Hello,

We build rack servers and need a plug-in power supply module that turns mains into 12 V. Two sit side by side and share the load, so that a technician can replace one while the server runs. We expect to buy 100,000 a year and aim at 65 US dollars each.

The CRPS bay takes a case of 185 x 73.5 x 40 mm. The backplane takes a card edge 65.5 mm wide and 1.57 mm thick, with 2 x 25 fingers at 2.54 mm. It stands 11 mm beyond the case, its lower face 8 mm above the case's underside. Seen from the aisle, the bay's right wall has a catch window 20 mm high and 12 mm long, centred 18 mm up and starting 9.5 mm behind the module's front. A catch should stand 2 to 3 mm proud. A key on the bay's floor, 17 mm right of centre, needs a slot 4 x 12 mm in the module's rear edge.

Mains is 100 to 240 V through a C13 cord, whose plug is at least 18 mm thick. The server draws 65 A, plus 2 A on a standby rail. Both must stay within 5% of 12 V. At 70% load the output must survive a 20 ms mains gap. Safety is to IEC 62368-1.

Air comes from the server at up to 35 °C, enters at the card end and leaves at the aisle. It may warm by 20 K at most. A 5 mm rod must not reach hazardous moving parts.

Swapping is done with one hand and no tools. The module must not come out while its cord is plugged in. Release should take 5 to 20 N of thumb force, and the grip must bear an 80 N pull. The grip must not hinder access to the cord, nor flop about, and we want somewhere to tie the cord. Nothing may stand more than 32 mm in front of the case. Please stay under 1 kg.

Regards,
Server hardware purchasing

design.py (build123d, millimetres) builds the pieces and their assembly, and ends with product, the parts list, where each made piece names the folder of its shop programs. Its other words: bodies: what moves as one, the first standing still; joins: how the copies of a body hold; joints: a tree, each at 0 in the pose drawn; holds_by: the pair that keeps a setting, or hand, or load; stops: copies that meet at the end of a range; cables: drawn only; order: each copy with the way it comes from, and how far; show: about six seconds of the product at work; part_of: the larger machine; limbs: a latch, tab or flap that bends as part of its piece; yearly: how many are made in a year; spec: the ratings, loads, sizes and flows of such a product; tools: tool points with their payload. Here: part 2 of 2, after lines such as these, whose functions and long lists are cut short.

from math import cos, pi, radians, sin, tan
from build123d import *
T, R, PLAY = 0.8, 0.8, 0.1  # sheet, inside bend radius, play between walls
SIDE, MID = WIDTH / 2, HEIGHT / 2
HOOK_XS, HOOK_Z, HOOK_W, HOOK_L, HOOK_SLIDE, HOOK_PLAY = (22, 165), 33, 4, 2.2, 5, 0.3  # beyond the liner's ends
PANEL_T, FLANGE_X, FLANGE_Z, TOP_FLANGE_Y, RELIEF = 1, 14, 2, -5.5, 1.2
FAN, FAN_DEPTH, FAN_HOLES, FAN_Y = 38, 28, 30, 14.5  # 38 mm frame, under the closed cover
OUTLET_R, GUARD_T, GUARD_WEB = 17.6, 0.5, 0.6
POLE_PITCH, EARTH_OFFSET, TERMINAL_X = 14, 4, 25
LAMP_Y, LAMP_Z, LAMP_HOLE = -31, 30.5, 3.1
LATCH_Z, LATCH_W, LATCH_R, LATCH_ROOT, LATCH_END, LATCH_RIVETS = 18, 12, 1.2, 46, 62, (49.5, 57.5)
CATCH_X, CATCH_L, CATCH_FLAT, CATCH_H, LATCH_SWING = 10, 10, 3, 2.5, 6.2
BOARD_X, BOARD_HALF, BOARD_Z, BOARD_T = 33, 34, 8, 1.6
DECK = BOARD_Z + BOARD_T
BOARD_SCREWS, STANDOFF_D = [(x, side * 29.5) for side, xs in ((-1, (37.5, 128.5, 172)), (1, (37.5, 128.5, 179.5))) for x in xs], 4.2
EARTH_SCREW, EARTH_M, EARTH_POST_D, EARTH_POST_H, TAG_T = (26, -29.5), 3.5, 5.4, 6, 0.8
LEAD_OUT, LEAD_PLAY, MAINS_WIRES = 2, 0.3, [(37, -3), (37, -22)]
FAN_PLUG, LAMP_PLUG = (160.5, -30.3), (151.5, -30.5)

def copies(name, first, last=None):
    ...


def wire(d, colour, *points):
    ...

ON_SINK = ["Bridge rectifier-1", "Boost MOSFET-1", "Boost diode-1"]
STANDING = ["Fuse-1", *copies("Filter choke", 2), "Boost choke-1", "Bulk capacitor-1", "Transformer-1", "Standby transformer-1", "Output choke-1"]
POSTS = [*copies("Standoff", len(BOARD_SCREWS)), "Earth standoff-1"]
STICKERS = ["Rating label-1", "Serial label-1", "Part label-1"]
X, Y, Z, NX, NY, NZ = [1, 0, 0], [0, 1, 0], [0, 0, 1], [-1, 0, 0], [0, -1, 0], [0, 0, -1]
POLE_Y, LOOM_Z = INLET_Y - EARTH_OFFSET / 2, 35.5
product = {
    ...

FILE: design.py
    # Mains and lamp leads are soldered to the board before it goes in; the mains leads push on to the inlet's tabs.
    # Fan and lamp leads run in 600 V sleeving and are glued along the bulk capacitor; receptacles and ties are left off
    "cables": [
        wire(2.4, "brown", ((TERMINAL_X, POLE_Y, MID - POLE_PITCH / 2), X), ((BOARD_X, -9, 17), Y), ((*MAINS_WIRES[0], DECK), NZ)),
        wire(2.4, "blue", ((TERMINAL_X, POLE_Y, MID + POLE_PITCH / 2), X), ((*MAINS_WIRES[1], DECK), NZ)),
        wire(2.4, "green", ((TERMINAL_X, POLE_Y + EARTH_OFFSET, MID), X), ((29, -11, 13), NZ),
             ((EARTH_SCREW[0], EARTH_SCREW[1] + 8, EARTH_POST_H + 1.5), NY)),
        wire(3, "black", ((PANEL_T + GUARD_T + FAN_DEPTH, FAN_Y - 17, MID + 12), X), ((60, -8, LOOM_Z), X), ((140, -8, LOOM_Z), X), ((*FAN_PLUG, DECK + 6), NZ)),
        *[wire(1.8, colour, ((PANEL_T + 5, LAMP_Y + side * 1.25, LAMP_Z), X), ((60, -23 + side, LOOM_Z), X), ((140, -23 + side, LOOM_Z), X),
               ((LAMP_PLUG[0] + side, LAMP_PLUG[1], DECK), NZ)) for side, colour in ((-1, "red"), (1, "black"))],
    ],
    "order": [
        {"put": ["Base-1"]},
        {"put": POSTS, "from": NZ, "travel": 12},
        {"put": ["Earthing spring-1"], "path": [[0, -5, 0], [0, 0, 30]]},
        {"put": ["Spring rivet-1"], "from": Y, "travel": 10},
        {"group": "pivot", "steps": [{"put": ["Handle rivet-1"]}, {"put": ["Disc springs-1"], "from": Z, "travel": 10}]},
        {"group": "front", "steps": [
            {"put": ["Front panel-1"]},
            {"put": ["Fan guard-1"], "from": X, "travel": 20},
            {"put": ["Fan-1", "Fan rotor-1"], "from": X, "travel": 20},
            {"put": copies("Fan screw", 4), "from": NX, "travel": 15},
            {"put": ["Inlet-1", *copies("Inlet pin", 2), "Inlet earth pin-1"], "from": NX, "travel": 35},
            {"put": ["Handle-1"], "from": NX, "travel": 15},
            {"put": ["Handle pin-1"], "path": [[0, 0, -10], [-8, 0, 0], [0, 20, 0]]},
            {"put": ["@pivot"], "from": NZ, "travel": 15}]},
        {"put": ["@front"], "from": NX, "travel": 35},
        {"put": ["Case screw-4"], "from": NY, "travel": 10},
        {"put": ["Case screw-5"], "from": Y, "travel": 10},
        # The tab is moulded round the blade, not pushed on
        {"group": "catch", "steps": [{"put": ["Latch spring-1"]}, {"put": ["Thumb tab-1"], "from": NX, "travel": 30}]},
        {"put": ["@catch"], "path": [[0, CATCH_H + T + PLAY, 0], [-LATCH_END - 25, 0, 0]]},
        {"put": copies("Latch rivet", 2), "from": NY, "travel": 10},
        {"put": ["Earth terminal-1"], "path": [[0, 0, 0.5], [6, 0, 0], [0, 0, 35]]},
        {"put": ["Earth screw-1"], "from": Z, "travel": 40},
        {"put": ["Liner-1"], "from": Z, "travel": 45},
        {"group": "pfc", "steps": [
            {"put": ["PFC heat sink-1"]},
            {"put": copies("Solder peg", 2), "from": NZ, "travel": 10},
            {"put": ["Thermal pad-1"], "from": NY, "travel": 10},
            {"put": ON_SINK, "from": NY, "travel": 10},
            {"put": copies("Device screw", 3), "from": NY, "travel": 15}]},
        {"group": "control", "steps": [{"put": ["Control board-1"]}, {"put": ["Header-1"], "from": Y, "travel": 10}]},
        {"group": "power", "steps": [
            {"put": ["Main board-1"]},
            *[{"put": [name], "from": Z, "travel": 35} for name in ("@pfc", "@control")],
            {"put": STANDING, "from": Z, "travel": 35},
            {"put": copies("Bus bar", 2), "from": NZ, "travel": 10}]},  # once the other joints are soldered and inspected
        {"put": ["@power"], "from": Z, "travel": 45},
        {"put": copies("Board screw", len(BOARD_SCREWS)), "from": Z, "travel": 40},
        {"put": ["Status LED-1"], "path": [[20, 0, 0], [0, 0, 15]]},
        {"group": "lid", "steps": [{"put": ["Cover-1"]}, {"put": ["Top liner-1"], "from": NZ, "travel": 35}]},
        {"put": ["@lid"], "path": [[HOOK_SLIDE, 0, 0], [0, 0, 35]]},
        {"put": ["Case screw-1"], "from": Z, "travel": 10},
        {"put": ["Case screw-2"], "from": NY, "travel": 10},
        {"put": ["Case screw-3"], "from": Y, "travel": 10},
        *[{"put": [name], "from": Z, "travel": 5} for name in STICKERS],
    ],
    "show": [
        {"light": True, "seconds": 0.5},
        {"move": {"fan": 1800}, "seconds": 2, "steady": True},
        {"move": {"fold": 90}, "seconds": 1},
        {"move": {"fold": 0}, "seconds": 1},
        {"move": {"latch": LATCH_SWING}, "seconds": 0.8},
        {"move": {"latch": 0}, "seconds": 0.7},
    ],
    "spec": {
        "mates": [["Base-1", "CRPS"], ["Inlet-1", "C14"]],
        "swap": {"pull": NX, "grip": "Handle-1", "release": "latch", "tools": False},
        "air": {"in": X, "watts": 100, "rise": 15},  # the loss at 100 V in
        "amps": {name: 65 / 2 for name in copies("Bus bar", 2)},
        "live": {"Fuse-1": 240, "PFC heat sink-1": 400},  # the sink floats behind one layer of insulation and counts as live
        "volts": 230, "watts": 800, "grams": 800,  # the input is 100 to 240 V
        "loads": [{"on": "Handle-1", "newtons": 80, "way": NX}],
    },
}
